We build small automatic assembly machines that push, clamp and eject light parts. We need an adjustable stroke mini pneumatic cylinder, double-acting, that our fitters can set on the machine.

1. Quantity is 5,000 a year. It is a mid-priced product. We replace a worn cylinder whole and don't repair it inside.
2. Thrust is at least 120 N each way at 5 bar. Supply is normally 6 bar and can reach 10 bar. The body must hold 15 bar without yielding.
3. Full stroke is 10 mm, within 0.5 mm. The outward end must adjust steplessly down to zero, with ordinary spanners and the cylinder mounted. The drawn-in position must not shift.
4. It moves up to 1 kg at up to 500 mm/s. Arrival must be damped at both ends, and the damping adjustable from outside. No adjuster may come out under pressure.
5. The rod end takes 15 N sideways.
6. Either end must mount in our 3 mm brackets, which have a 20.2 mm hole, with our M20x1.5 nuts, 8 mm thick.
7. Our tools have an M8x1.25 internal thread 8 mm deep and are locked by a nut.
8. Air fittings are R1/8 with 7.4 mm of thread. Both ports and all damping adjusters must face the same side.
9. Limits are 190 mm overall length, 80 mm between the mounting shoulders, and 34 x 34 mm in section without fittings. Mass is at most 300 g.
10. It works indoors at 0 to 60 °C, with damp wiping. Air is filtered to 40 micrometres and carries no oil. We expect 2 million cycles without service.

---

## What the thrust asks of the bore

The outward stop decides the layout, and the layout decides the piston area, so I settle them together. The drawn-in position must stay put, so the stop has to limit outward travel only.

| Choice | Option | Result |
|---|---|---|
| Stop | Screw through the rear cover | Moves the drawn-in end; rejected |
| Stop | Collar on the front of the rod | Limits the return, not the outward end; rejected |
| Stop | **Rod through both covers, collar at the rear** | Limits only the outward end |
| Bore/rod | 16/8 mm | 151 mm² x 0.5 MPa = 75 N; too weak |
| Bore/rod | 20/10 mm | 236 mm², 118 N; too weak |
| Bore/rod | **20/8 mm** | 264 mm², 132 N; 12 N left for friction |
| Bore/rod | 25/10 mm | 412 mm²; 56% more air for thrust nobody asked for |
| Body | Tie rods | Four rods and their nuts; can be opened, which isn't needed |
| Body | Screwed barrel | A 1 mm pitch thread is 0.6 mm deep, nearly all of a 0.65 mm wall; port direction depends on the thread start |
| Body | **Barrel rolled into the covers** | Ports are aligned first, then the joint is closed |

The through rod gives equal thrust both ways. The worst steady thrust is 264 mm² x 1.0 MPa = 264 N. At 15 bar each cover is pushed off with 396 N.

## A stop that keeps its thread out of the seal

The collar runs on M8x1.25, so 10 mm of adjustment is eight turns. A lock nut jams behind it. The fitter holds the collar by its 18 mm hexagon and turns the 13 mm nut.

The rear thread must never reach the rear rod seal. At full outward stroke the ramp ahead of it stops 1.95 mm outside the nose. The collar is therefore long, 23.5 mm, with thread only in its last 12 mm and a 10.5 mm counterbore that passes over the smooth shank.

A TPU buffer snaps into the collar and lands on the end of the nose. Its smaller bearing face, on the collar, is about 113 mm², so 264 N gives 2.3 MPa.

The buffer closes a 10 mm gap with that force, and the machine's guard may be open while a fitter sets the collar. A TPU sleeve therefore covers the gap. Its skirt snaps over the corners of the 26 mm rear mounting nut, which it catches by about 0.5 mm. Its tube reaches 6 mm past the buffer's face, and still at least 3 mm if the nut is run in without a bracket. The bore clears the collar by 0.7 mm, and the collar's hexagon stays at least 5 mm outside, free for the spanner.

## Stopping 1 kg in 4 mm

Rubber pads alone can't be adjusted, so air does the braking. The piston carries a 10 mm boss on each face. Over the last 4.1 mm the full boss sits in a floating seal and traps air, which can leave only past a needle.

The load and the 0.12 kg that moves with it have ½ x 1.12 kg x (0.5 m/s)² = 0.14 J. Stopping them in 4.1 mm takes 34 N, plus 158 N of thrust at 6 bar. On the 236 mm² around the boss that is a mean of 8 bar. Air trapped at atmospheric pressure would average only about 2 bar, even with the needle shut. The exhaust must therefore still be at 2 to 3 bar when the boss enters, so throttles for the ports must be sized.

On the return, fresh air lifts the cushion seal 0.4 mm and passes round it. Each bumper has four channels, 2.5 x 0.8 mm, so air reaches the piston even when it is seated. The bumper lands on about 100 mm², which is 2.6 MPa at 10 bar.

The needle's 1 in 4 cone works in a 1.5 mm seat. Three turns lift it 1.5 mm and open π/4 x (1.5² - 1.125²) = 0.77 mm². Its 3.9 mm head sits below a retainer threaded M3, so it can't pass out.

## Fitting the air passages into a 25 mm cover

The cover is 25 mm square with corners turned to 29 mm. The port opens straight into the rod bore. This leaves about 8 mm of depth for the fitting's 7.4 mm and needs no blind thread.

The needle stands beside the port, where the turned corner falls away. Its retainer is sunk 3.4 mm so that it stays inside that corner. A 1.2 mm bleed hole runs from the piston side to the needle, between the cushion seal's groove and the spigot's O-ring groove, with about 0.7 mm of metal on each side. A cross drilling returns the air to the rod bore, and a pressed ball plugs its outer end.

## Holding the covers and guiding the rod

The barrel wall is 0.65 mm. At 15 bar its hoop stress is 1.5 x 20 / (2 x 0.65) = 23 MPa. The rolled lip works harder. Its flank rises 0.5 mm in 0.8 mm, so 396 N spreads it with 396 / 0.625 = 634 N. Over a lip section of 0.87 mm² that is 634 / (2π x 0.87) = 116 MPa without friction, against about 205 MPa yield.

The bush centres are 77 mm apart. With the rod out, its tip is 48.5 mm ahead of the front one. The 15 N side load puts 15 x (77 + 48.5) / 77 = 24 N on that bush, or 0.4 MPa. It bends the rod most at the O-ring groove, to 15 x 48.5 x (57 / 77) / 27 = 20 MPa.

The piston is pinned to the one-piece rod. The wear ring covers the pin's ends. Retaining compound closes the air path through the pin hole.

## Materials and processes at 5,000 a year

| Piece | Material | Process and what it asks |
|---|---|---|
| Cover, 2 | Aluminium 6061-T6 | Turned from bar, milled, drilled, anodised; solid metal without pores, straight drillings |
| Barrel | Stainless steel 304 | Drawn tube, cut and honed; thin ductile wall, mouths opened to 20.9 mm for the seals |
| Rod | Stainless steel 304 | Turned, ground, polished; thread crests below the shank so they pass the bushes |
| Piston | Aluminium 6061-T6 | Turned, cross drilled, reamed, hard anodised |
| Needle, 2 | Stainless steel 303 | Turned, socket broached |
| Needle retainer, 2 | Brass C360 | Turned, tapped through, nickel plated |
| Stop collar | Free-cutting steel 11SMnPb30 | Turned, hexagon milled, zinc plated |
| Bumper, 2; stop buffer; guard sleeve | TPU | Injection moulded; 1° draft, small snap features |
| Cushion seal, 2 | NBR | Compression moulded; parting line off the sealing faces |

Bought parts are the nuts, lined bronze bushes, rod and piston seals, wear ring, O-rings, spring pin and plug balls. All O-rings have 1 mm cord in 0.75 mm of depth, a nominal 25% squeeze.

## Closing it in the right order

1. Press the bush and ball into each cover. Fit its seals.
2. Screw each needle into its retainer from below. Screw the retainer home with threadlocker on the outer thread only.
3. Fit the rod's O-ring. Fit the seal and bumpers to the piston, slide it on, add retaining compound and press in the pin.
4. Fit the wear ring, grease, and slide the barrel over.
5. Slide the covers on, with a thin sleeve protecting each rod seal from the thread. Align the ports and roll in the barrel ends.
6. Test for pressure and leaks, then fit the nuts, sleeve, collar and buffer.

## Check against the brief

| Need | Verdict |
|---|---|
| 5,000 a year, mid price | Processes suit the volume; not costed, so quotes are needed |
| 120 N at 5 bar | 132 N before friction. The usual 10% for friction leaves 119 N, a miss, so it needs seals with less drag or a slightly larger bore, then a test |
| 15 bar without yielding | To be proof tested; the mean hoop stress in the lip is 116 MPa, bending not included, which must be worked out first |
| Stroke 10 ± 0.5 mm | 10 mm nominal; six lengths add up and the bumpers compress, so to be tested |
| Outward end adjustable to zero, drawn-in end fixed | Met; eight turns |
| 1 kg at 500 mm/s, adjustable damping | To be tested at full stroke, once the exhaust throttles are sized. **Missed at the outward end when about 4 mm or more is taken off**: the front cushion isn't reached and the buffer takes the blow. With less taken off, the front cushion is shorter by the same amount. Before release the rear nose must get a damper that meets the collar at every setting, with its adjuster on the ports' side, still to be sized within the 20 mm of length and about 54 g left |
| Adjuster can't come out | Pressure can't push it out: 15 bar on the 4 mm bore is 19 N, held by the needle's head; the retainer relies on its thread and threadlocker. Not shown against the key: a needle forced against its open stop also twists the retainer loose, so the threadlocker must outlast a 1.5 mm key's torque, or the retainer be staked |
| 15 N sideways | Met; 0.4 MPa x 0.5 m/s = 0.2 MPa·m/s on the bush, where lined ones take about 1.8; 20 MPa in the rod, or 28 MPa with the 264 N thrust added. Tripled for the groove's notch that is 84 MPa, against a fatigue limit of about 240 MPa |
| Bracket and M20x1.5 nut | Met; 3 + 8 mm on a 13.5 mm nose. At the rear the sleeve pulls back off the nut to let a spanner in. The collar must come off to pass the nut, and so must the damper once it is added |
| M8 tool and nut | Met; thread runs to 16.7 mm for 8 + 6 mm |
| R1/8 fittings, one side | Met; parallel port thread, so sealant is needed |
| 190 mm, 80 mm, 34 x 34 mm | Met; 170 mm before the damper is added, 72 mm, 33 mm across the sleeve, 26 x 30 mm at the nuts and 29 mm across the cover corners |
| 300 g | Met; about 246 g estimated, before the damper is added |
| 0 to 60 °C, damp wiping, oil-free air at 40 micrometres, 2 million cycles | To be tested, with only the assembly grease |

One trade-off remains: the rolled body can't be opened. A hazard stays open: the gap between buffer and rear nose can pinch a finger when the sleeve is off, and the sleeve pulls off by hand. It must get a catch that only a tool releases, and the machine must guard the gap as well, which the buyer has yet to confirm. The rear nut must stay on to carry the sleeve, even where only the front is held, and the sleeve must be back on it before air is let in. The sleeve fits only a nut 26 mm across flats. The brief doesn't give the width of the buyer's nuts, so they must be measured, or the supplied nut kept at the rear. The model still lacks the rear damper, and the sleeve must be matched to it. At 10 bar supply the mean cushion pressure rises to (264 + 34) / 236 = 1.26 MPa. Its peak lies higher and will probably pass the 15 bar limit, so it must be worked out and measured, and the bosses lengthened or the rolled joint strengthened to suit.

design.py (build123d, millimetres) builds the pieces and their assembly, and ends with product, the parts list, where each made piece names the folder of its shop programs. Its other words: bodies: what moves as one, the first standing still; joins: how the copies of a body hold; joints: a tree, each at 0 in the pose drawn; after: joints that move first; holds_by: the pair that keeps a setting, or hand, or load; flexible: thin and springy; stops: copies that meet at the end of a range; order: each copy with the way it comes from, and how far; show: about six seconds of the product at work; stands: false if it is held, hung or bolted down; mounted: what a wall, door or bench holds; set: formed after fitting; comes_out: pulls right out; yearly: how many are made in a year; spec: the ratings, loads, sizes and flows of such a product.

FILE: design.py
"""Mini air cylinder, bore 20, stroke 10: through rod, adjustable stroke, air cushions."""
from math import cos, hypot, pi, radians, sqrt, tan

from build123d import *


BORE, ROD, STROKE = 20, 8, 10
ADJUST = 10  # what the collar can take off the stroke
BODY = 62 + STROKE  # shoulder to shoulder
PLAY = 0.04  # comes off each shaft that slides or slips in
ROD_D = ROD - 0.02  # ground to f7
ROD_CREST, ROD_PITCH = ROD - PLAY, 1.25  # ISO 965 M8-6g at both ends: under the shank, so it passes the bushes
EDGE = 0.3  # broken edges
CORD, GLAND_DEEP, GLAND_W = 1, 0.75, 1.3  # O-rings and their grooves
TAP_LEAD = 2.5  # pitches of unfinished thread at a tap's tip

# Cover: z from the shoulder toward the barrel, the port faces -y
COVER_AF, COVER_D, COVER_L = 25, 29, 14.5
NOSE_D, NOSE_PITCH, NOSE_L = 20, 1.5, 13.5  # ISO 261 M20x1.5
NOSE_ROOT, NOSE_RELIEF = 18, 2
PILOT_D, PILOT_L = NOSE_D - PLAY, 1.5  # h9, centres the bracket
SPIGOT_D, SPIGOT_END, SPIGOT_RING = BORE - PLAY, 22.5, 18.7
SPIGOT_ROOT = BORE - 2 * GLAND_DEEP
AIR_BORE, MOUTH_D, POCKET_D, POCKET_Z = 9, 10.4, 10.8, 13.5
WIPER_D, WIPER_W, WIPER_Z = 14, 4.5, 1.5 - NOSE_L  # groove of the rod seal
BUSH_D, BUSH_L, BUSH_Z = 10, 8, -6.5  # ISO 3547 wrapped bush 8 x 10 x 8
CHECK_D, CHECK_W, CHECK_Z = 13.2, 2.7, 18.8  # groove of the cushion seal
PORT_D, PORT_PITCH, PORT_DRILL = 9.7, 0.907, 8.6  # ISO 7-1 Rp1/8 (9.728 and 8.566, +-0.071), for R1/8 (PT1/8) fittings
PORT_Z, PORT_SINK = 7.5, 10.2
PORT_TAPPED = 12  # a fitting needs 7.4 of full thread, so the tap runs through and leaves no floor

# Needle valve: depths from the port's face; z of needle and retainer from their tops
NEEDLE_X, NEEDLE_Z, NEEDLE_MOUTH, NEEDLE_SUNK = 8.5, 10.5, 5.5, 3.4
RETAINER_D, RETAINER_HEAD, RETAINER_L = NEEDLE_MOUTH - 0.1, 1, 4.4
RETAINER_M, RETAINER_PITCH, RETAINER_ROOT = 5, 0.5, 4.3  # ISO 261 M5x0.5
SLOT_W, SLOT_DEEP = 0.8, 0.5  # for a forked driver
NEEDLE_M, NEEDLE_PITCH, NEEDLE_ROOT, FINE_RELIEF = 3, 0.5, 2.3, 1.25  # ISO 261 M3
LEDGE = NEEDLE_SUNK + RETAINER_HEAD
RETAINER_TAPPED = NEEDLE_SUNK + RETAINER_L - (RETAINER_M - RETAINER_ROOT) / 2 + TAP_LEAD * RETAINER_PITCH
RETAINER_DRILLED = RETAINER_TAPPED + 0.8
NEEDLE_BORE, NEEDLE_REAMED, NEEDLE_DRILL = 4, 14.2, 3.8
SEAT_D, SEAT, SEAT_END = 1.5, 14.8, 17
AIRWAY, BLEED_R, BLEED_Y, BLEED_DEEP = 1.2, 7.9, 0.9, 10.7  # drilling before the seat
CROSS_Y, CROSS_DEEP = 4.3, 11.5  # drilling behind the seat
BLEED_X = sqrt(BLEED_R**2 - BLEED_Y**2)
BALL, BALL_SUNK = 2.5, 1.25  # plug of the cross drilling
BALL_SEAT, BALL_REAMED, BALL_DRILL, BALL_DEEP = BALL - 0.03, 1.8, 2.3, 2.35
LIFT, MORE_LIFT = 0.5, 1  # the needle stands this far from its seat, and from its retainer
CONE_TIP, CONE_L = 1.1, 3.2  # taper 1 in 4, meets the seat at half its length
KEY_AF, KEY_DEEP, KEY_DRILLED = 1.5, 1.5, 2  # socket for an ISO 2936 key
NEEDLE_L = SEAT - NEEDLE_SUNK - LIFT + CONE_L / 2
HEAD_D, HEAD_Z, HEAD_END = NEEDLE_BORE - 0.1, RETAINER_L + MORE_LIFT, NEEDLE_L - CONE_L
HEAD_ROOT, HEAD_RING = NEEDLE_BORE - 2 * GLAND_DEEP, HEAD_END - 0.5 - GLAND_W

# Barrel: its rolled ends outside and inside, as (diameter, z from the cover)
BARREL_D, BARREL_L = 21.3, BODY - 2 * COVER_L  # its ends butt on the covers
BARREL_MOUTH, LEAD_IN = 20.9, 1.3  # 20 degrees, and wider than the seals
ROLLED = [(19.5, 0), (19.5, 0.6), (20.9, 1.3), (20.9, 2), (BARREL_D, 2.3)]
CRIMP = [(19.1, 0), (18.6, 0.8), (19.6, 1.6), (19.6, 2.2), (SPIGOT_D, 2.5)]  # a vee that holds both ways
DRAW_IN = sum(hypot((b[0] - a[0]) / 2, b[1] - a[1]) for a, b in zip(ROLLED, ROLLED[1:])) - ROLLED[-1][1]
TUBE_L = round(BARREL_L + 2 * DRAW_IN, 1)  # before rolling

# Piston group: z from the piston's front face
BUMPER_D, BUMPER_T, BUMPER_WEB, PAD_BORE, CHANNEL, BLEED_CHANNEL = 19, 2, 1.2, 11.5, 2.5, 1
PISTON_D, PISTON_L = 19.7, BODY - 2 * (SPIGOT_END + BUMPER_T) - STROKE
SEAL_ROOT, SEAL_W, SEAL_Z, SEAL_T, SEAL_SQUEEZE = 14, 2.5, 2, 2.24, 0.35
WEAR_ROOT, WEAR_W, WEAR_Z, WEAR_PLAY = 17, 4.2, 6.8, 0.1
BOSS_D, BOSS_L, BOSS_TIP, BOSS_LEAD = 10, 10, 9.2, 1  # cushion bosses
NECK_D, NECK_W = 9.4, BUMPER_WEB + 0.1  # a bumper snaps into each
PIN_D, PIN_L, PIN_Z = 2.5, 16, WEAR_Z + WEAR_W / 2  # ISO 8750 spring pin, shut in by the wear ring
ROD_GLAND, RING_Z, PISTON_MOUTH = ROD - 2 * GLAND_DEEP, -7, 8.7  # the rod's O-ring, and its lead-in
CHECK_BORE, CHECK_OD, CHECK_T = BOSS_D - 0.3, CHECK_D - 1, 1.6
FOOT_BORE, FOOT_D, FOOT_H, FOOT_GAP = 10.6, CHECK_D - 0.2, 0.7, 4
FLOAT = CHECK_W - CHECK_T - FOOT_H  # how far fresh air lifts a cushion seal

# Rod, one piece of cold-drawn bar (EN 10088-3, yield 400 MPa): z from the front tip
REACH, THREAD_L = 41, 18.5  # to the cover, and to the end of the thread's relief
ROD_ROOT, ROD_RELIEF = 6.3, 1.8
RAMP_D, RAMP_L = 7.2, 0.8  # leads the seals onto the shank
FLATS_AF, FLATS_L, FLATS_R = 6, 5.5, 1

# Stop collar and buffer: z from the face between them
COLLAR_D, COLLAR_L, COLLAR_AF, COLLAR_HEX, COLLAR_BORE = 19.8, 23.5, 18, 7.5, 10.5
BUFFER_T = 5
COLLAR_THREAD = 12
PLUG_D, PLUG_L, BEAD_D, BEAD_Z = 14, 4, 14.7, 2  # the buffer's snap
RECESS_L, CATCH_D, CATCH_W = PLUG_L + 1, BEAD_D + 0.2, 2.2

# Nuts: across flats, thickness, thread
MOUNT_NUT, ROD_NUT, LOCK_NUT = (26, 8, NOSE_D), (12, 6, ROD), (13, 5, ROD)
BRACKET, ROD_NUT_BACK = 3, 5.5  # room behind a mounting nut; rod before its nut

# Guard sleeve: z from the rear mounting nut's outer face toward the barrel
GUARD_BORE, GUARD_TUBE_D, GUARD_L, GUARD_WEB = 21.2, 25, 18.5, 1.5  # clears the collar, and covers its gap
GUARD_D, GUARD_SKIRT = 33, MOUNT_NUT[1] - 0.9  # ends on the nut's chamfer, so that it catches the corners

# Places along x, with the rod drawn in
AXIS = GUARD_D / 2
SHOULDER_X = BODY / 2
PISTON_X = SHOULDER_X - SPIGOT_END - BUMPER_T - PISTON_L
TIP_X = -SHOULDER_X - REACH
COLLAR_X = SHOULDER_X + NOSE_L + STROKE + BUFFER_T
TAIL_X = COLLAR_X + COLLAR_L + LOCK_NUT[1]
ROD_L, ROD_RING, ROD_PIN = TAIL_X - TIP_X, PISTON_X + RING_Z - TIP_X, PISTON_X + PIN_Z - TIP_X
TAIL_THREAD = LOCK_NUT[1] + COLLAR_THREAD + ADJUST + 3 * ROD_PITCH
DRAFT = tan(radians(1))
UP = (Align.CENTER, Align.CENTER, Align.MIN)


def turned(outline, mode=Mode.ADD, plane=Plane.XY):
    """Revolves an outline of (diameter, z) about the plane's normal."""
    with BuildSketch(Plane(plane.origin, plane.x_dir, -plane.y_dir), mode=Mode.PRIVATE) as half:
        Polygon(*[(d / 2, z) for d, z in outline], align=None)
    revolve(half.sketch, Axis(plane.origin, plane.z_dir), mode=mode)


def ring(inner, outer, z, length, mode=Mode.ADD):
    turned([(inner, z), (outer, z), (outer, z + length), (inner, z + length)], mode)


def groove(inner, outer, z, width):
    ring(inner, outer, z, width, Mode.SUBTRACT)


def solid(outline):
    """Closes an outline on the axis."""
    return [(0, outline[0][1]), *outline, (0, outline[-1][1])]


def drill_point(d, z):
    return [(d, z), (0, z + d / 2 / tan(radians(70)))]


def thread_end(d, root, start, relief, tip):
    """Outline of a male thread, from the relief at its shoulder to its chamfered tip."""
    flank = (d - root) / 2
    return [(root, start), (root, start + relief - flank), (d, start + relief), (d, tip - flank), (root, tip)]


def channels(z, width):
    """Cuts a cross of air channels through all that stands above z."""
    with Locations((0, 0, z)), PolarLocations(0, 2, angular_range=180):
        Box(BORE, width, BORE, align=UP, mode=Mode.SUBTRACT)


def flipped(outline, z=0):
    """An outline that runs backward from z."""
    return [(d, z - along) for d, along in outline[::-1]]


# Turned outlines, as (diameter, z)
NOSE = flipped([(PILOT_D, 0), (PILOT_D, PILOT_L), *thread_end(NOSE_D, NOSE_ROOT, PILOT_L, NOSE_RELIEF, NOSE_L)])
SPIGOT = [*[(d, COVER_L + z) for d, z in CRIMP], (SPIGOT_D, SPIGOT_END - 0.8), (SPIGOT_D - 2 * EDGE, SPIGOT_END)]
BUSH_SEAT = [(MOUTH_D + 0.4, -NOSE_L), (MOUTH_D, 0.2 - NOSE_L), (MOUTH_D, BUSH_Z - 0.7),
             (BUSH_D, BUSH_Z), (BUSH_D, BUSH_Z + BUSH_L)]
POCKET = [(POCKET_D, POCKET_Z), (POCKET_D, SPIGOT_END - 0.2), (POCKET_D + 0.4, SPIGOT_END)]
ROD_END = [*flipped(thread_end(ROD_CREST, ROD_ROOT, 0, ROD_RELIEF, THREAD_L), THREAD_L),
           (RAMP_D, THREAD_L), (ROD_D, THREAD_L + RAMP_L)]
TAIL = flipped([(ROD_ROOT, 0), (ROD_CREST, (ROD_CREST - ROD_ROOT) / 2), (ROD_CREST, TAIL_THREAD),
                (ROD_D, TAIL_THREAD + RAMP_L)], ROD_L)
BOSS = [(PISTON_D, -EDGE), (PISTON_D - 2 * EDGE, 0), (BOSS_D, 0), (BOSS_D, BOSS_L - BOSS_LEAD), (BOSS_TIP, BOSS_L)]
PISTON_FRONT, PISTON_REAR = flipped(BOSS), [(d, PISTON_L + z) for d, z in BOSS]
STEM = flipped([(HEAD_D, 0), *thread_end(NEEDLE_M, NEEDLE_ROOT, 0, FINE_RELIEF, HEAD_Z)], HEAD_Z)
CONE = [(HEAD_D, HEAD_END), (2 * SEAT_D - CONE_TIP, HEAD_END), (CONE_TIP, NEEDLE_L)]
RETAINER = [(RETAINER_D, 0), (RETAINER_D, RETAINER_HEAD),
            *thread_end(RETAINER_M, RETAINER_ROOT, RETAINER_HEAD, FINE_RELIEF, RETAINER_L)]
COLLAR = [(COLLAR_D - 2 * EDGE, 0), (COLLAR_D, EDGE), (COLLAR_D, COLLAR_L - 1), (COLLAR_D - 2, COLLAR_L)]


def make_cover():
    def port_face(x, z):
        return Plane((x, -COVER_AF / 2, z), x_dir=(0, 0, 1), z_dir=(0, 1, 0))

    with BuildPart() as cover:
        ring(0, COVER_D, 0, COVER_L)
        Box(COVER_AF, COVER_AF, COVER_L, align=UP, mode=Mode.INTERSECT)
        turned(solid(NOSE))
        turned(solid(SPIGOT))
        groove(SPIGOT_ROOT, BORE, SPIGOT_RING, GLAND_W)
        # Rod bore, with the seats of rod seal, bush and cushion seal
        Hole(AIR_BORE / 2)
        turned(solid(BUSH_SEAT), Mode.SUBTRACT)
        turned(solid(POCKET), Mode.SUBTRACT)
        groove(0, WIPER_D, WIPER_Z, WIPER_W)
        groove(0, CHECK_D, CHECK_Z, CHECK_W)
        # Port, open to the rod bore
        turned(solid([(PORT_SINK, 0), (PORT_D, (PORT_SINK - PORT_D) / 2), (PORT_D, PORT_TAPPED)]),
               Mode.SUBTRACT, port_face(0, PORT_Z))
        # Retainer's thread, lead-in, needle bore and seat
        core = RETAINER_M - RETAINER_PITCH
        turned([(0, 0), (NEEDLE_MOUTH, 0), (NEEDLE_MOUTH, LEDGE), (RETAINER_M, LEDGE), (RETAINER_M, RETAINER_TAPPED),
                (core, RETAINER_TAPPED), (core, RETAINER_DRILLED),
                (NEEDLE_BORE, RETAINER_DRILLED + (core - NEEDLE_BORE) / 2 / tan(radians(30))),
                (NEEDLE_BORE, NEEDLE_REAMED), (NEEDLE_DRILL, NEEDLE_REAMED), (NEEDLE_DRILL, SEAT),
                (SEAT_D, SEAT), *drill_point(SEAT_D, SEAT_END)], Mode.SUBTRACT, port_face(NEEDLE_X, NEEDLE_Z))
        # Bleed hole from the cushion chamber to the needle
        turned([(0, 0), (AIRWAY, 0), *drill_point(AIRWAY, BLEED_DEEP)],
               Mode.SUBTRACT, Plane((BLEED_X, BLEED_Y, SPIGOT_END), z_dir=(0, 0, -1)))
        # Cross drilling from behind the seat to the rod bore
        turned(solid([(BALL_SEAT, 0), (BALL_SEAT, BALL_REAMED), (BALL_DRILL, BALL_REAMED),
                      (BALL_DRILL, BALL_DEEP), (AIRWAY, BALL_DEEP), (AIRWAY, CROSS_DEEP)]),
               Mode.SUBTRACT, Plane((COVER_AF / 2, CROSS_Y, NEEDLE_Z), z_dir=(-1, 0, 0)))
    return cover.part


def make_barrel(rolled=True):
    """Drawn tube; both ends are rolled into the covers' grooves, while the covers are pressed against them."""
    half, outside, inside = BARREL_L / 2, ROLLED, [*CRIMP[:-1], (BORE, CRIMP[-1][1])]
    if not rolled:
        half, outside, inside = TUBE_L / 2, [(BARREL_D, 0)], [(BARREL_MOUTH, 0), (BORE, LEAD_IN)]
    with BuildPart() as barrel:
        for end, mode in ((outside, Mode.ADD), (inside, Mode.SUBTRACT)):
            turned(solid([(d, z - half) for d, z in end] + flipped(end, half)), mode)
    return barrel.part


def make_rod():
    # A centre hole stays in each end and isn't drawn
    with BuildPart() as rod:
        turned(solid(ROD_END + TAIL))
        groove(ROD_GLAND, ROD, ROD_RING, GLAND_W)
        with BuildSketch(Plane.YZ):
            with Locations((0, THREAD_L + (FLATS_L - FLATS_R) / 2)), GridLocations(FLATS_AF + ROD, 0, 2, 1):
                RectangleRounded(ROD, FLATS_L + FLATS_R, FLATS_R)
        extrude(amount=ROD, both=True, mode=Mode.SUBTRACT)
        with Locations(Plane((0, 0, ROD_PIN), z_dir=(0, 1, 0))):
            Hole(PIN_D / 2)
    return rod.part


def make_piston():
    with BuildPart() as piston:
        turned(solid(PISTON_FRONT + PISTON_REAR))
        groove(SEAL_ROOT, BORE, SEAL_Z, SEAL_W)
        groove(WEAR_ROOT, BORE, WEAR_Z, WEAR_W)
        for z in (-NECK_W, PISTON_L):
            groove(NECK_D, BORE, z, NECK_W)
        with Locations(Plane.YX.offset(BOSS_L)):
            CounterSinkHole(ROD / 2, PISTON_MOUTH / 2, counter_sink_angle=60)
        with Locations(Plane((0, 0, PIN_Z), z_dir=(0, 1, 0))):
            Hole(PIN_D / 2)
    return piston.part


def make_bumper():
    """A web that snaps onto the piston, and pads that let the air by and leave the bleed hole open."""
    lean, inner, outer = 2 * DRAFT * BUMPER_T, 2 * BLEED_R - BLEED_CHANNEL, 2 * BLEED_R + BLEED_CHANNEL
    with BuildPart() as bumper:
        turned([(NECK_D, 0), (BUMPER_D, 0), (BUMPER_D - lean, BUMPER_T), (PAD_BORE + lean, BUMPER_T),
                (PAD_BORE, BUMPER_WEB), (NECK_D + lean, BUMPER_WEB)])
        groove(inner, outer, BUMPER_T - EDGE, EDGE)
        channels(BUMPER_WEB, CHANNEL)
    return bumper.part


def make_cushion_seal():
    """A check valve: its flat back shuts on the groove's shoulder; its feet centre it and let fresh air by."""
    with BuildPart() as seal:
        turned([(CHECK_BORE + 0.5, -CHECK_T), (CHECK_OD, -CHECK_T), (CHECK_OD, 0), (FOOT_BORE, 0),
                (CHECK_BORE, -CHECK_T / 2), (CHECK_BORE, EDGE - CHECK_T)])
        ring(FOOT_BORE, FOOT_D, 0, FOOT_H)
        channels(0, FOOT_GAP)
    return seal.part


def make_needle():
    """Screwed into its retainer from below, so that its head can't come out."""
    with BuildPart() as needle:
        turned(solid(STEM + CONE))
        groove(HEAD_ROOT, NEEDLE_BORE, HEAD_RING, GLAND_W)
        turned([(0, 0), (KEY_AF, 0), *drill_point(KEY_AF, KEY_DRILLED)], Mode.SUBTRACT)
        with BuildSketch():
            RegularPolygon((KEY_AF + PLAY) / 2, 6, major_radius=False)
        extrude(amount=KEY_DEEP, mode=Mode.SUBTRACT)
    return needle.part


def make_needle_retainer():
    with BuildPart() as retainer:
        turned(solid(RETAINER))
        Hole(NEEDLE_M / 2)
        Box(NEEDLE_MOUTH, SLOT_W, SLOT_DEEP, align=UP, mode=Mode.SUBTRACT)
    return retainer.part


def make_stop_collar():
    with BuildPart() as collar:
        turned(solid(COLLAR))
        with BuildSketch(Plane.XY.offset(COLLAR_L)):
            Circle(COLLAR_D)
            RegularPolygon(COLLAR_AF / 2, 6, major_radius=False, mode=Mode.SUBTRACT)
        extrude(amount=-COLLAR_HEX, mode=Mode.SUBTRACT)
        with Locations((0, 0, COLLAR_L)):
            CounterSinkHole(ROD / 2, ROD / 2 + EDGE, counter_sink_angle=90)
        groove(0, COLLAR_BORE, 0, COLLAR_L - COLLAR_THREAD)
        turned(solid([(PLUG_D + 1, 0), (PLUG_D, 0.8), (PLUG_D, RECESS_L)]), Mode.SUBTRACT)
        groove(0, CATCH_D, BEAD_Z, CATCH_W)
    return collar.part


def make_stop_buffer():
    lean = 2 * DRAFT * BUFFER_T
    with BuildPart() as buffer:
        turned([(COLLAR_BORE, -BUFFER_T), (COLLAR_D - lean - 2 * EDGE, -BUFFER_T), (COLLAR_D - lean, EDGE - BUFFER_T),
                (COLLAR_D, 0), (PLUG_D, 0), (PLUG_D, BEAD_Z), (BEAD_D, BEAD_Z + EDGE), (BEAD_D, BEAD_Z + 2 * EDGE),
                (PLUG_D - 2 * EDGE, PLUG_L), (COLLAR_BORE - 2 * lean, PLUG_L)])
    return buffer.part


def make_guard_sleeve():
    """Snaps over the rear mounting nut and keeps fingers out of the gap that the stop buffer closes."""
    nut, lean = make_mounting_nut(), 2 * DRAFT
    with BuildPart() as sleeve:
        turned([(GUARD_BORE, -GUARD_L), (GUARD_TUBE_D, -GUARD_L),
                (GUARD_TUBE_D + lean * (GUARD_L - GUARD_WEB), -GUARD_WEB),
                (GUARD_D - lean * (GUARD_SKIRT + GUARD_WEB), -GUARD_WEB), (GUARD_D, GUARD_SKIRT),
                (GUARD_BORE + lean * (GUARD_L + GUARD_SKIRT), GUARD_SKIRT)])
        add(nut, mode=Mode.SUBTRACT)
    return sleeve.part


def nut_side(af, thread):
    """Outline of a nut's face: countersink, bearing ring and 30 degree chamfer."""
    sink, face, corner = thread / 40, af - 0.2, af / cos(radians(30)) + 0.2
    return [(thread, sink), (thread + 2 * sink, 0), (face, 0), (corner, (corner - face) / 2 * tan(radians(30)))]


def hex_nut(af, thick, thread):
    side = nut_side(af, thread)
    with BuildPart() as nut:
        with BuildSketch():
            RegularPolygon(af / 2, 6, major_radius=False)
        extrude(amount=thick)
        turned(side + [(d, thick - z) for d, z in side[::-1]], Mode.INTERSECT)
    return nut.part


def make_mounting_nut():
    return hex_nut(*MOUNT_NUT)


def make_rod_nut():
    return hex_nut(*ROD_NUT)


def make_lock_nut():
    return hex_nut(*LOCK_NUT)


def make_rod_bush():
    # A slit, lined strip, drawn as one ring with the bore that it has once pressed in
    with BuildPart() as bush:
        ring(ROD + 0.02, BUSH_D + 0.04, 0, BUSH_L)
    return bush.part


def make_rod_seal():
    """Wiper lip at z = 0; the cup opens toward the air, its lips drawn as moulded."""
    with BuildPart() as seal:
        turned([(ROD - 0.3, 0), (WIPER_D, 0), (WIPER_D, 2), (WIPER_D + 0.4, 3.6), (WIPER_D + 0.4, 4),
                (WIPER_D - 1.5, 4), ((ROD + WIPER_D) / 2, 2), (ROD + 1.5, 4), (ROD - 0.5, 4), (ROD - 0.5, 3.6),
                (ROD + 0.4, 1.4), (ROD - 0.3, 0.3)])
    return seal.part


def make_piston_seal():
    with BuildPart() as seal:
        with BuildSketch(Plane.XZ), Locations(((BORE + SEAL_ROOT) / 4 + 0.1, 0)):
            SlotOverall((BORE - SEAL_ROOT) / 2 + SEAL_SQUEEZE, SEAL_T)
            with GridLocations(0, SEAL_T + 0.6, 1, 2):  # its waist stores grease
                Circle(0.6, mode=Mode.SUBTRACT)
        revolve(axis=Axis.Z)
    return seal.part


def make_wear_ring():
    with BuildPart() as band:
        ring(WEAR_ROOT, BORE - WEAR_PLAY, 0.1, WEAR_W - 0.2)
        with Locations((BORE / 2, 0, 0)):
            Box(BORE / 2, 1, WEAR_W, align=UP, mode=Mode.SUBTRACT)
    return band.part


def make_o_ring(bore):
    with BuildPart() as o_ring:
        Torus((bore + CORD) / 2, CORD / 2)
    return o_ring.part


def make_piston_pin():
    # A coiled strip, drawn as one tube
    with BuildPart() as pin:
        ring(PIN_D - 1, PIN_D + 0.1, -PIN_L / 2, PIN_L)
        chamfer(pin.edges().filter_by(GeomType.CIRCLE).group_by(SortBy.RADIUS)[-1], 0.2)
    return pin.part


def make_plug_ball():
    with BuildPart() as ball:
        Sphere(BALL / 2)
    return ball.part


def on_axis(x, way=1):
    """A piece's z along +x, or along -x."""
    return Location((x, 0, AXIS), (0, 90 * way, 0))


COVERS = [on_axis(-SHOULDER_X), on_axis(SHOULDER_X, -1)]
PISTON_FACES = [on_axis(PISTON_X, -1), on_axis(PISTON_X + PISTON_L)]
NEEDLES = [cover * Location((NEEDLE_X, NEEDLE_SUNK - COVER_AF / 2, NEEDLE_Z), (-90, 0, 0)) for cover in COVERS]

if __name__ == "__main__":
    cover = make_cover()
    assembly = Compound(children=[
        on_axis(0) * make_barrel(),  # Barrel-1
        *[at * cover for at in COVERS],  # Cover
        *[at * Pos(0, 0, -BRACKET - MOUNT_NUT[1]) * make_mounting_nut() for at in COVERS],  # Mounting nut
        *[at * Pos(0, 0, BUSH_Z) * make_rod_bush() for at in COVERS],  # Rod bush
        *[at * Pos(0, 0, WIPER_Z) * make_rod_seal() for at in COVERS],  # Rod seal
        *[at * Pos(0, 0, CHECK_Z + CHECK_T) * make_cushion_seal() for at in COVERS],  # Cushion seal
        *[at * Pos(0, 0, SPIGOT_RING + GLAND_W / 2) * make_o_ring(SPIGOT_ROOT) for at in COVERS],  # Cover O-ring
        *[at * Pos(COVER_AF / 2 - BALL_SUNK, CROSS_Y, NEEDLE_Z) * make_plug_ball() for at in COVERS],  # Plug ball
        *[at * make_needle() for at in NEEDLES],  # Needle
        *[at * Pos(0, 0, HEAD_RING + GLAND_W / 2) * make_o_ring(HEAD_ROOT) for at in NEEDLES],  # Needle O-ring
        *[at * make_needle_retainer() for at in NEEDLES],  # Needle retainer
        on_axis(TIP_X) * make_rod(),  # Rod-1
        on_axis(PISTON_X) * make_piston(),  # Piston-1
        Location((PISTON_X + PIN_Z, 0, AXIS), (90, 0, 0)) * make_piston_pin(),  # Piston pin-1
        on_axis(TIP_X + ROD_RING + GLAND_W / 2) * make_o_ring(ROD_GLAND),  # Rod O-ring-1
        on_axis(PISTON_X + SEAL_Z + SEAL_W / 2) * make_piston_seal(),  # Piston seal-1
        on_axis(PISTON_X + WEAR_Z) * make_wear_ring(),  # Wear ring-1
        *[at * make_bumper() for at in PISTON_FACES],  # Bumper
        on_axis(TIP_X + ROD_NUT_BACK) * make_rod_nut(),  # Rod nut-1
        on_axis(COLLAR_X) * make_stop_collar(),  # Stop collar-1
        on_axis(COLLAR_X) * make_stop_buffer(),  # Stop buffer-1
        COVERS[1] * Pos(0, 0, -BRACKET - MOUNT_NUT[1]) * make_guard_sleeve(),  # Guard sleeve-1
        on_axis(COLLAR_X + COLLAR_L) * make_lock_nut(),  # Lock nut-1
    ])


def thread(male, d, pitch, start, end):
    start, end = [p if isinstance(p, list) else [0, 0, p] for p in (start, end)]
    return {"male": male, "d": d, "pitch": pitch, "from": start, "to": end}


def put(*copies, way, travel):
    return {"put": list(copies), "from": way, "travel": travel}


def cover_steps(n, inside, outside):
    """A cover is fitted out on the bench."""
    return {"group": f"cover {n}", "steps": [
        {"put": [f"Cover-{n}"]},
        put(f"Rod bush-{n}", way=outside, travel=20),
        put(f"Plug ball-{n}", way=[0, 0, outside[0]], travel=5),
        put(f"Rod seal-{n}", way=outside, travel=8),
        put(f"Cushion seal-{n}", way=inside, travel=8),
        put(f"Cover O-ring-{n}", way=inside, travel=8),
        {"group": f"needle {n}", "steps": [
            {"put": [f"Needle-{n}"]},
            put(f"Needle O-ring-{n}", way=[0, 1, 0], travel=8),
            put(f"Needle retainer-{n}", way=[0, -1, 0], travel=8)]},
        put(f"@needle {n}", way=[0, -1, 0], travel=18)]}


FRONT, REAR = [-1, 0, 0], [1, 0, 0]
SLACKEN = -180
PORTS = [list((at * Pos(0, 2 - COVER_AF / 2, PORT_Z)).position) for at in COVERS]
CHAMBERS = [list((at * Pos(0, (BORE + BUMPER_D) / 4, SPIGOT_END + BUMPER_T / 2)).position) for at in COVERS]
AREA = pi / 4 * (BORE**2 - ROD**2)
RATED_BAR, MOST_BAR, PROOF_BAR = 5, 10, 15
COLLAR_TURN = 360 * ADJUST / ROD_PITCH
NEEDLE_OPEN, NEEDLE_SHUT = -360 * MORE_LIFT / NEEDLE_PITCH, 360 * LIFT / NEEDLE_PITCH
MOUNT_TURN, ROD_NUT_ON = 360 * BRACKET / NOSE_PITCH, ROD_NUT_BACK + ROD_NUT[1]

product = {
    "name": "Adjustable-stroke mini pneumatic cylinder",
    "yearly": 5000,
    "pieces": {
        "Barrel": {"folder": "barrel", "material": "stainless steel 304", "finish": "#858585 stainless steel", "set": True},
        "Cover": {"folder": "cover", "material": "aluminium 6061-T6", "finish": "#707070 anodised aluminium",
                  "threads": [
            thread(True, NOSE_D, NOSE_PITCH, -NOSE_L, -PILOT_L - NOSE_RELIEF),
            thread(False, PORT_D, PORT_PITCH, [0, -COVER_AF / 2, PORT_Z], [0, PORT_TAPPED - COVER_AF / 2, PORT_Z]),
            thread(False, RETAINER_M, RETAINER_PITCH, [NEEDLE_X, LEDGE - COVER_AF / 2, NEEDLE_Z],
                   [NEEDLE_X, RETAINER_TAPPED - COVER_AF / 2, NEEDLE_Z])]},
        "Rod": {"folder": "rod", "material": "stainless steel 304", "finish": "stainless steel", "threads": [
            thread(True, ROD, ROD_PITCH, 0, THREAD_L), thread(True, ROD, ROD_PITCH, ROD_L, ROD_L - TAIL_THREAD)]},
        "Piston": {"folder": "piston", "material": "aluminium 6061-T6", "finish": "anodised aluminium"},
        "Bumper": {"folder": "bumper", "material": "TPU", "finish": "yellow plastic"},
        "Cushion seal": {"folder": "cushion_seal", "material": "rubber NBR", "finish": "black rubber"},
        "Needle": {"folder": "needle", "material": "stainless steel 303", "finish": "#858585 stainless steel",
                   "threads": [thread(True, NEEDLE_M, NEEDLE_PITCH, 0, HEAD_Z)]},
        "Needle retainer": {"folder": "needle_retainer", "material": "brass C360", "finish": "#858585 nickel", "threads": [
            thread(True, RETAINER_M, RETAINER_PITCH, RETAINER_L, RETAINER_HEAD),
            thread(False, NEEDLE_M, NEEDLE_PITCH, 0, RETAINER_L)]},
        "Stop collar": {"folder": "stop_collar", "material": "free-cutting steel 11SMnPb30", "finish": "zinc steel",
                        "threads": [thread(False, ROD, ROD_PITCH, COLLAR_L, COLLAR_L - COLLAR_THREAD)]},
        "Stop buffer": {"folder": "stop_buffer", "material": "TPU", "finish": "#b4b4b4 plastic"},
        "Guard sleeve": {"folder": "guard_sleeve", "material": "TPU", "finish": "yellow plastic"},
        "Mounting nut": {"bought": "air cylinder mounting nut M20x1.5, 26 AF x 8", "material": "steel", "finish": "zinc steel",
                         "grams": 18, "threads": [thread(False, NOSE_D, NOSE_PITCH, 0, MOUNT_NUT[1])]},
        "Rod nut": {"bought": "air cylinder rod nut M8, 12 AF x 6", "material": "steel", "finish": "#707070 zinc steel",
                    "grams": 4, "threads": [thread(False, ROD, ROD_PITCH, 0, ROD_NUT[1])]},
        "Lock nut": {"bought": "thin hexagon nut DIN 936 M8", "material": "steel", "finish": "zinc steel", "grams": 4,
                     "threads": [thread(False, ROD, ROD_PITCH, 0, LOCK_NUT[1])]},
        "Rod bush": {"bought": "wrapped dry bush ISO 3547 8x10x8", "material": "bronze", "finish": "bronze", "grams": 2},
        "Rod seal": {"bought": "pneumatic rod seal with wiper 8x14x4 NBR", "material": "rubber NBR",
                     "finish": "black rubber", "grams": 0.3},
        "Piston seal": {"bought": "two-way pneumatic piston seal 20x14x2.24 NBR", "material": "rubber NBR",
                        "finish": "black rubber", "grams": 0.4},
        "Wear ring": {"bought": "split wear ring 20x17x4 PTFE", "material": "PTFE", "finish": "white plastic",
                      "grams": 0.7, "flexible": True},
        "Cover O-ring": {"bought": f"ORING {SPIGOT_ROOT:g}x{CORD}", "material": "rubber NBR"},
        "Rod O-ring": {"bought": f"ORING {ROD_GLAND:g}x{CORD}", "material": "rubber NBR"},
        "Needle O-ring": {"bought": f"ORING {HEAD_ROOT:g}x{CORD}", "material": "rubber NBR"},
        "Piston pin": {"bought": f"coiled spring pin ISO 8750 {PIN_D}x{PIN_L}", "material": "stainless spring steel 301",
                       "finish": "stainless steel", "grams": 0.4},
        "Plug ball": {"bought": f"BALL {BALL}"},
    },
    "bodies": {
        "body": ["Barrel-1"],
        "rod": ["Rod-1", "Piston-1", "Piston pin-1", "Rod O-ring-1", "Piston seal-1", "Wear ring-1", "Bumper-1", "Bumper-2"],
        "rod nut": ["Rod nut-1"],
        "mounting nut 1": ["Mounting nut-1"],
        "mounting nut 2": ["Mounting nut-2", "Guard sleeve-1"],
        "collar": ["Stop collar-1", "Stop buffer-1"],
        "lock nut": ["Lock nut-1"],
        **{f"needle {n}": [f"Needle-{n}", f"Needle O-ring-{n}"] for n in (1, 2)},
        **{f"cushion seal {n}": [f"Cushion seal-{n}"] for n in (1, 2)},
    },
    "joins": [
        *[["Barrel-1", f"Cover-{n}", "crimp"] for n in (1, 2)],
        *[[f"{piece}-{n}", f"Cover-{n}", "press"] for piece in ("Rod bush", "Plug ball") for n in (1, 2)],
        *[[f"Needle retainer-{n}", f"Cover-{n}", "glue"] for n in (1, 2)],  # screwed home with strong threadlocker
        *[["Piston pin-1", copy, "press"] for copy in ("Piston-1", "Rod-1")],
        ["Piston-1", "Rod-1", "glue"],  # retaining compound, fed in at the pin's hole, lets no air round the rear cushion
        *[[f"Bumper-{n}", "Piston-1", "snap"] for n in (1, 2)],
        ["Stop buffer-1", "Stop collar-1", "snap"],
        ["Guard sleeve-1", "Mounting nut-2", "snap"],
    ],
    "joints": [
        # The full stroke; the collar takes one pitch off it for each turn
        {"name": "stroke", "type": "turn-slide", "on": "body", "moves": "rod", "at": [0, 0, AXIS], "axis": FRONT,
         "range": [0, STROKE], "holds_by": "load"},
        # The working range; with the lock nut off, the collar also screws right off
        {"name": "adjust", "type": "screw", "on": "rod", "moves": "collar", "at": [COLLAR_X, 0, AXIS], "axis": FRONT,
         "pitch": ROD_PITCH, "range": [0, COLLAR_TURN], "after": {"lock": SLACKEN},
         "holds_by": ["Lock nut-1", "Stop collar-1"]},
        # It slackens at any setting, and waits for the collar only on its way in
        {"name": "lock", "type": "screw", "on": "rod", "moves": "lock nut", "at": [TAIL_X, 0, AXIS], "axis": FRONT,
         "pitch": ROD_PITCH, "range": [-360 * LOCK_NUT[1] / ROD_PITCH, COLLAR_TURN],
         "after": {"adjust": COLLAR_TURN}, "comes_out": True},
        # It jams against the machine's fork or pusher; its thread's crests stop it at the rod's shoulder
        {"name": "jam", "type": "screw", "on": "rod", "moves": "rod nut", "at": [TIP_X, 0, AXIS], "axis": REAR,
         "pitch": ROD_PITCH, "range": [-360 * ROD_NUT_ON / ROD_PITCH, 360 * (THREAD_L - ROD_NUT_ON) / ROD_PITCH],
         "comes_out": True},
        # Each clamps a bracket; without one its crests stop it on the pilot. The rear one comes off after the collar
        *[{"name": f"mount {n}", "type": "screw", "on": "body", "moves": f"mounting nut {n}", "at": [0, 0, AXIS],
           "axis": inward, "pitch": NOSE_PITCH, "range": [MOUNT_TURN - 360 * NOSE_L / NOSE_PITCH, MOUNT_TURN],
           "comes_out": True} for n, inward in ((1, REAR), (2, FRONT))],
        *[{"name": f"cushion {n}", "type": "screw", "on": "body", "moves": f"needle {n}", "at": list(at.position),
           "axis": [0, 1, 0], "pitch": NEEDLE_PITCH, "range": [NEEDLE_OPEN, NEEDLE_SHUT],
           "holds_by": [f"Needle O-ring-{n}", f"Cover-{n}"]} for n, at in enumerate(NEEDLES, 1)],
        *[{"name": f"check {n}", "type": "slide", "on": "body", "moves": f"cushion seal {n}", "at": [0, 0, AXIS],
           "axis": inward, "range": [0, FLOAT], "holds_by": "load"} for n, inward in ((1, REAR), (2, FRONT))],
    ],
    "stops": [
        {"joint": "stroke.slide", "at": 0, "between": ["Bumper-2", "Cover-2"]},
        {"joint": "stroke.slide", "at": STROKE, "between": ["Stop buffer-1", "Cover-2"]},
        {"joint": "stroke.slide", "at": STROKE, "between": ["Bumper-1", "Cover-1"]},
        {"joint": "adjust", "at": COLLAR_TURN, "between": ["Stop buffer-1", "Cover-2"]},
        *[{"joint": f"mount {n}", "at": MOUNT_TURN, "between": [f"Mounting nut-{n}", f"Cover-{n}"]} for n in (1, 2)],
        *[{"joint": f"cushion {n}", "at": at, "between": [f"Needle-{n}", f"{piece}-{n}"]}
          for at, piece in ((NEEDLE_SHUT, "Cover"), (NEEDLE_OPEN, "Needle retainer")) for n in (1, 2)],
        *[{"joint": f"check {n}", "at": at, "between": [f"Cushion seal-{n}", f"Cover-{n}"]}
          for at in (0, FLOAT) for n in (1, 2)],
    ],
    "order": [
        {"put": ["Rod-1"]},
        put("Rod O-ring-1", way=FRONT, travel=75),  # over a thread protector
        {"group": "piston", "steps": [
            {"put": ["Piston-1"]},
            put("Piston seal-1", way=FRONT, travel=16),
            put("Bumper-1", way=FRONT, travel=12),
            put("Bumper-2", way=REAR, travel=12)]},
        put("@piston", way=REAR, travel=110),
        put("Piston pin-1", way=[0, -1, 0], travel=20),
        put("Wear ring-1", way=REAR, travel=90),
        put("Barrel-1", way=FRONT, travel=105),
        cover_steps(1, REAR, FRONT),
        put("@cover 1", way=FRONT, travel=70),  # a thin sleeve, pushed in at the nose, keeps the seal's lips off the thread
        cover_steps(2, FRONT, REAR),
        put("@cover 2", way=REAR, travel=85),  # then both ends of the barrel are rolled in
        put("Mounting nut-1", way=FRONT, travel=45),
        put("Mounting nut-2", way=REAR, travel=60),
        put("Guard sleeve-1", way=REAR, travel=60),
        {"group": "stop", "steps": [{"put": ["Stop collar-1"]}, put("Stop buffer-1", way=FRONT, travel=8)]},
        put("@stop", way=REAR, travel=40),
        put("Lock nut-1", way=REAR, travel=10),
        put("Rod nut-1", way=FRONT, travel=15),
    ],
    "show": [
        {"move": {"stroke.slide": STROKE, "check 2": FLOAT}, "seconds": 1},
        {"move": {"stroke.slide": 0, "check 1": FLOAT, "check 2": 0}, "seconds": 1},
        {"move": {"lock": SLACKEN, "cushion 1": NEEDLE_SHUT / 2, "cushion 2": NEEDLE_SHUT / 2}, "seconds": 0.6},
        {"move": {"adjust": COLLAR_TURN / 2}, "seconds": 1.2},
        {"move": {"lock": COLLAR_TURN / 2}, "seconds": 1},
        {"move": {"stroke.slide": STROKE - ADJUST / 2}, "seconds": 0.6},
        {"move": {"stroke.slide": 0}, "seconds": 0.6},
    ],
    "stands": False,
    "mounted": ["Cover-1"],  # the rear nose may be held instead, or as well
    "spec": {
        "size": [TAIL_X - TIP_X, GUARD_D, GUARD_D],
        "grams": 246,
        "mates": [*[[f"Cover-{n}", face] for n in (1, 2) for face in ("M20x1.5", "Rp1/8 port")],
                  ["Rod-1", "rod thread M8"]],
        "work": [{"drive": "stroke.slide", "by": "fluid", "out": "stroke.slide", "travel": STROKE, "newtons": 120,
                  "rated": round(RATED_BAR * AREA / 10)}],
        "loads": [{"in": "Barrel-1", "bar": PROOF_BAR}, {"joint": "stroke.slide", "newtons": round(MOST_BAR * AREA / 10)},
                  {"on": "Rod-1", "newtons": 15, "way": [0, 0, -1], "at": [TIP_X, 0, AXIS]}],
        "flows": [*[{"of": "air", "bar": MOST_BAR, "in": port, "out": chamber, "open": {"stroke.slide": STROKE / 2}}
                    for port, chamber in zip(PORTS, CHAMBERS)],
                  {"of": "air", "bar": MOST_BAR, "in": CHAMBERS[1], "out": PORTS[1],
                   "open": {"cushion 2": NEEDLE_OPEN}, "shut": {"cushion 2": NEEDLE_SHUT}}],
    },
}
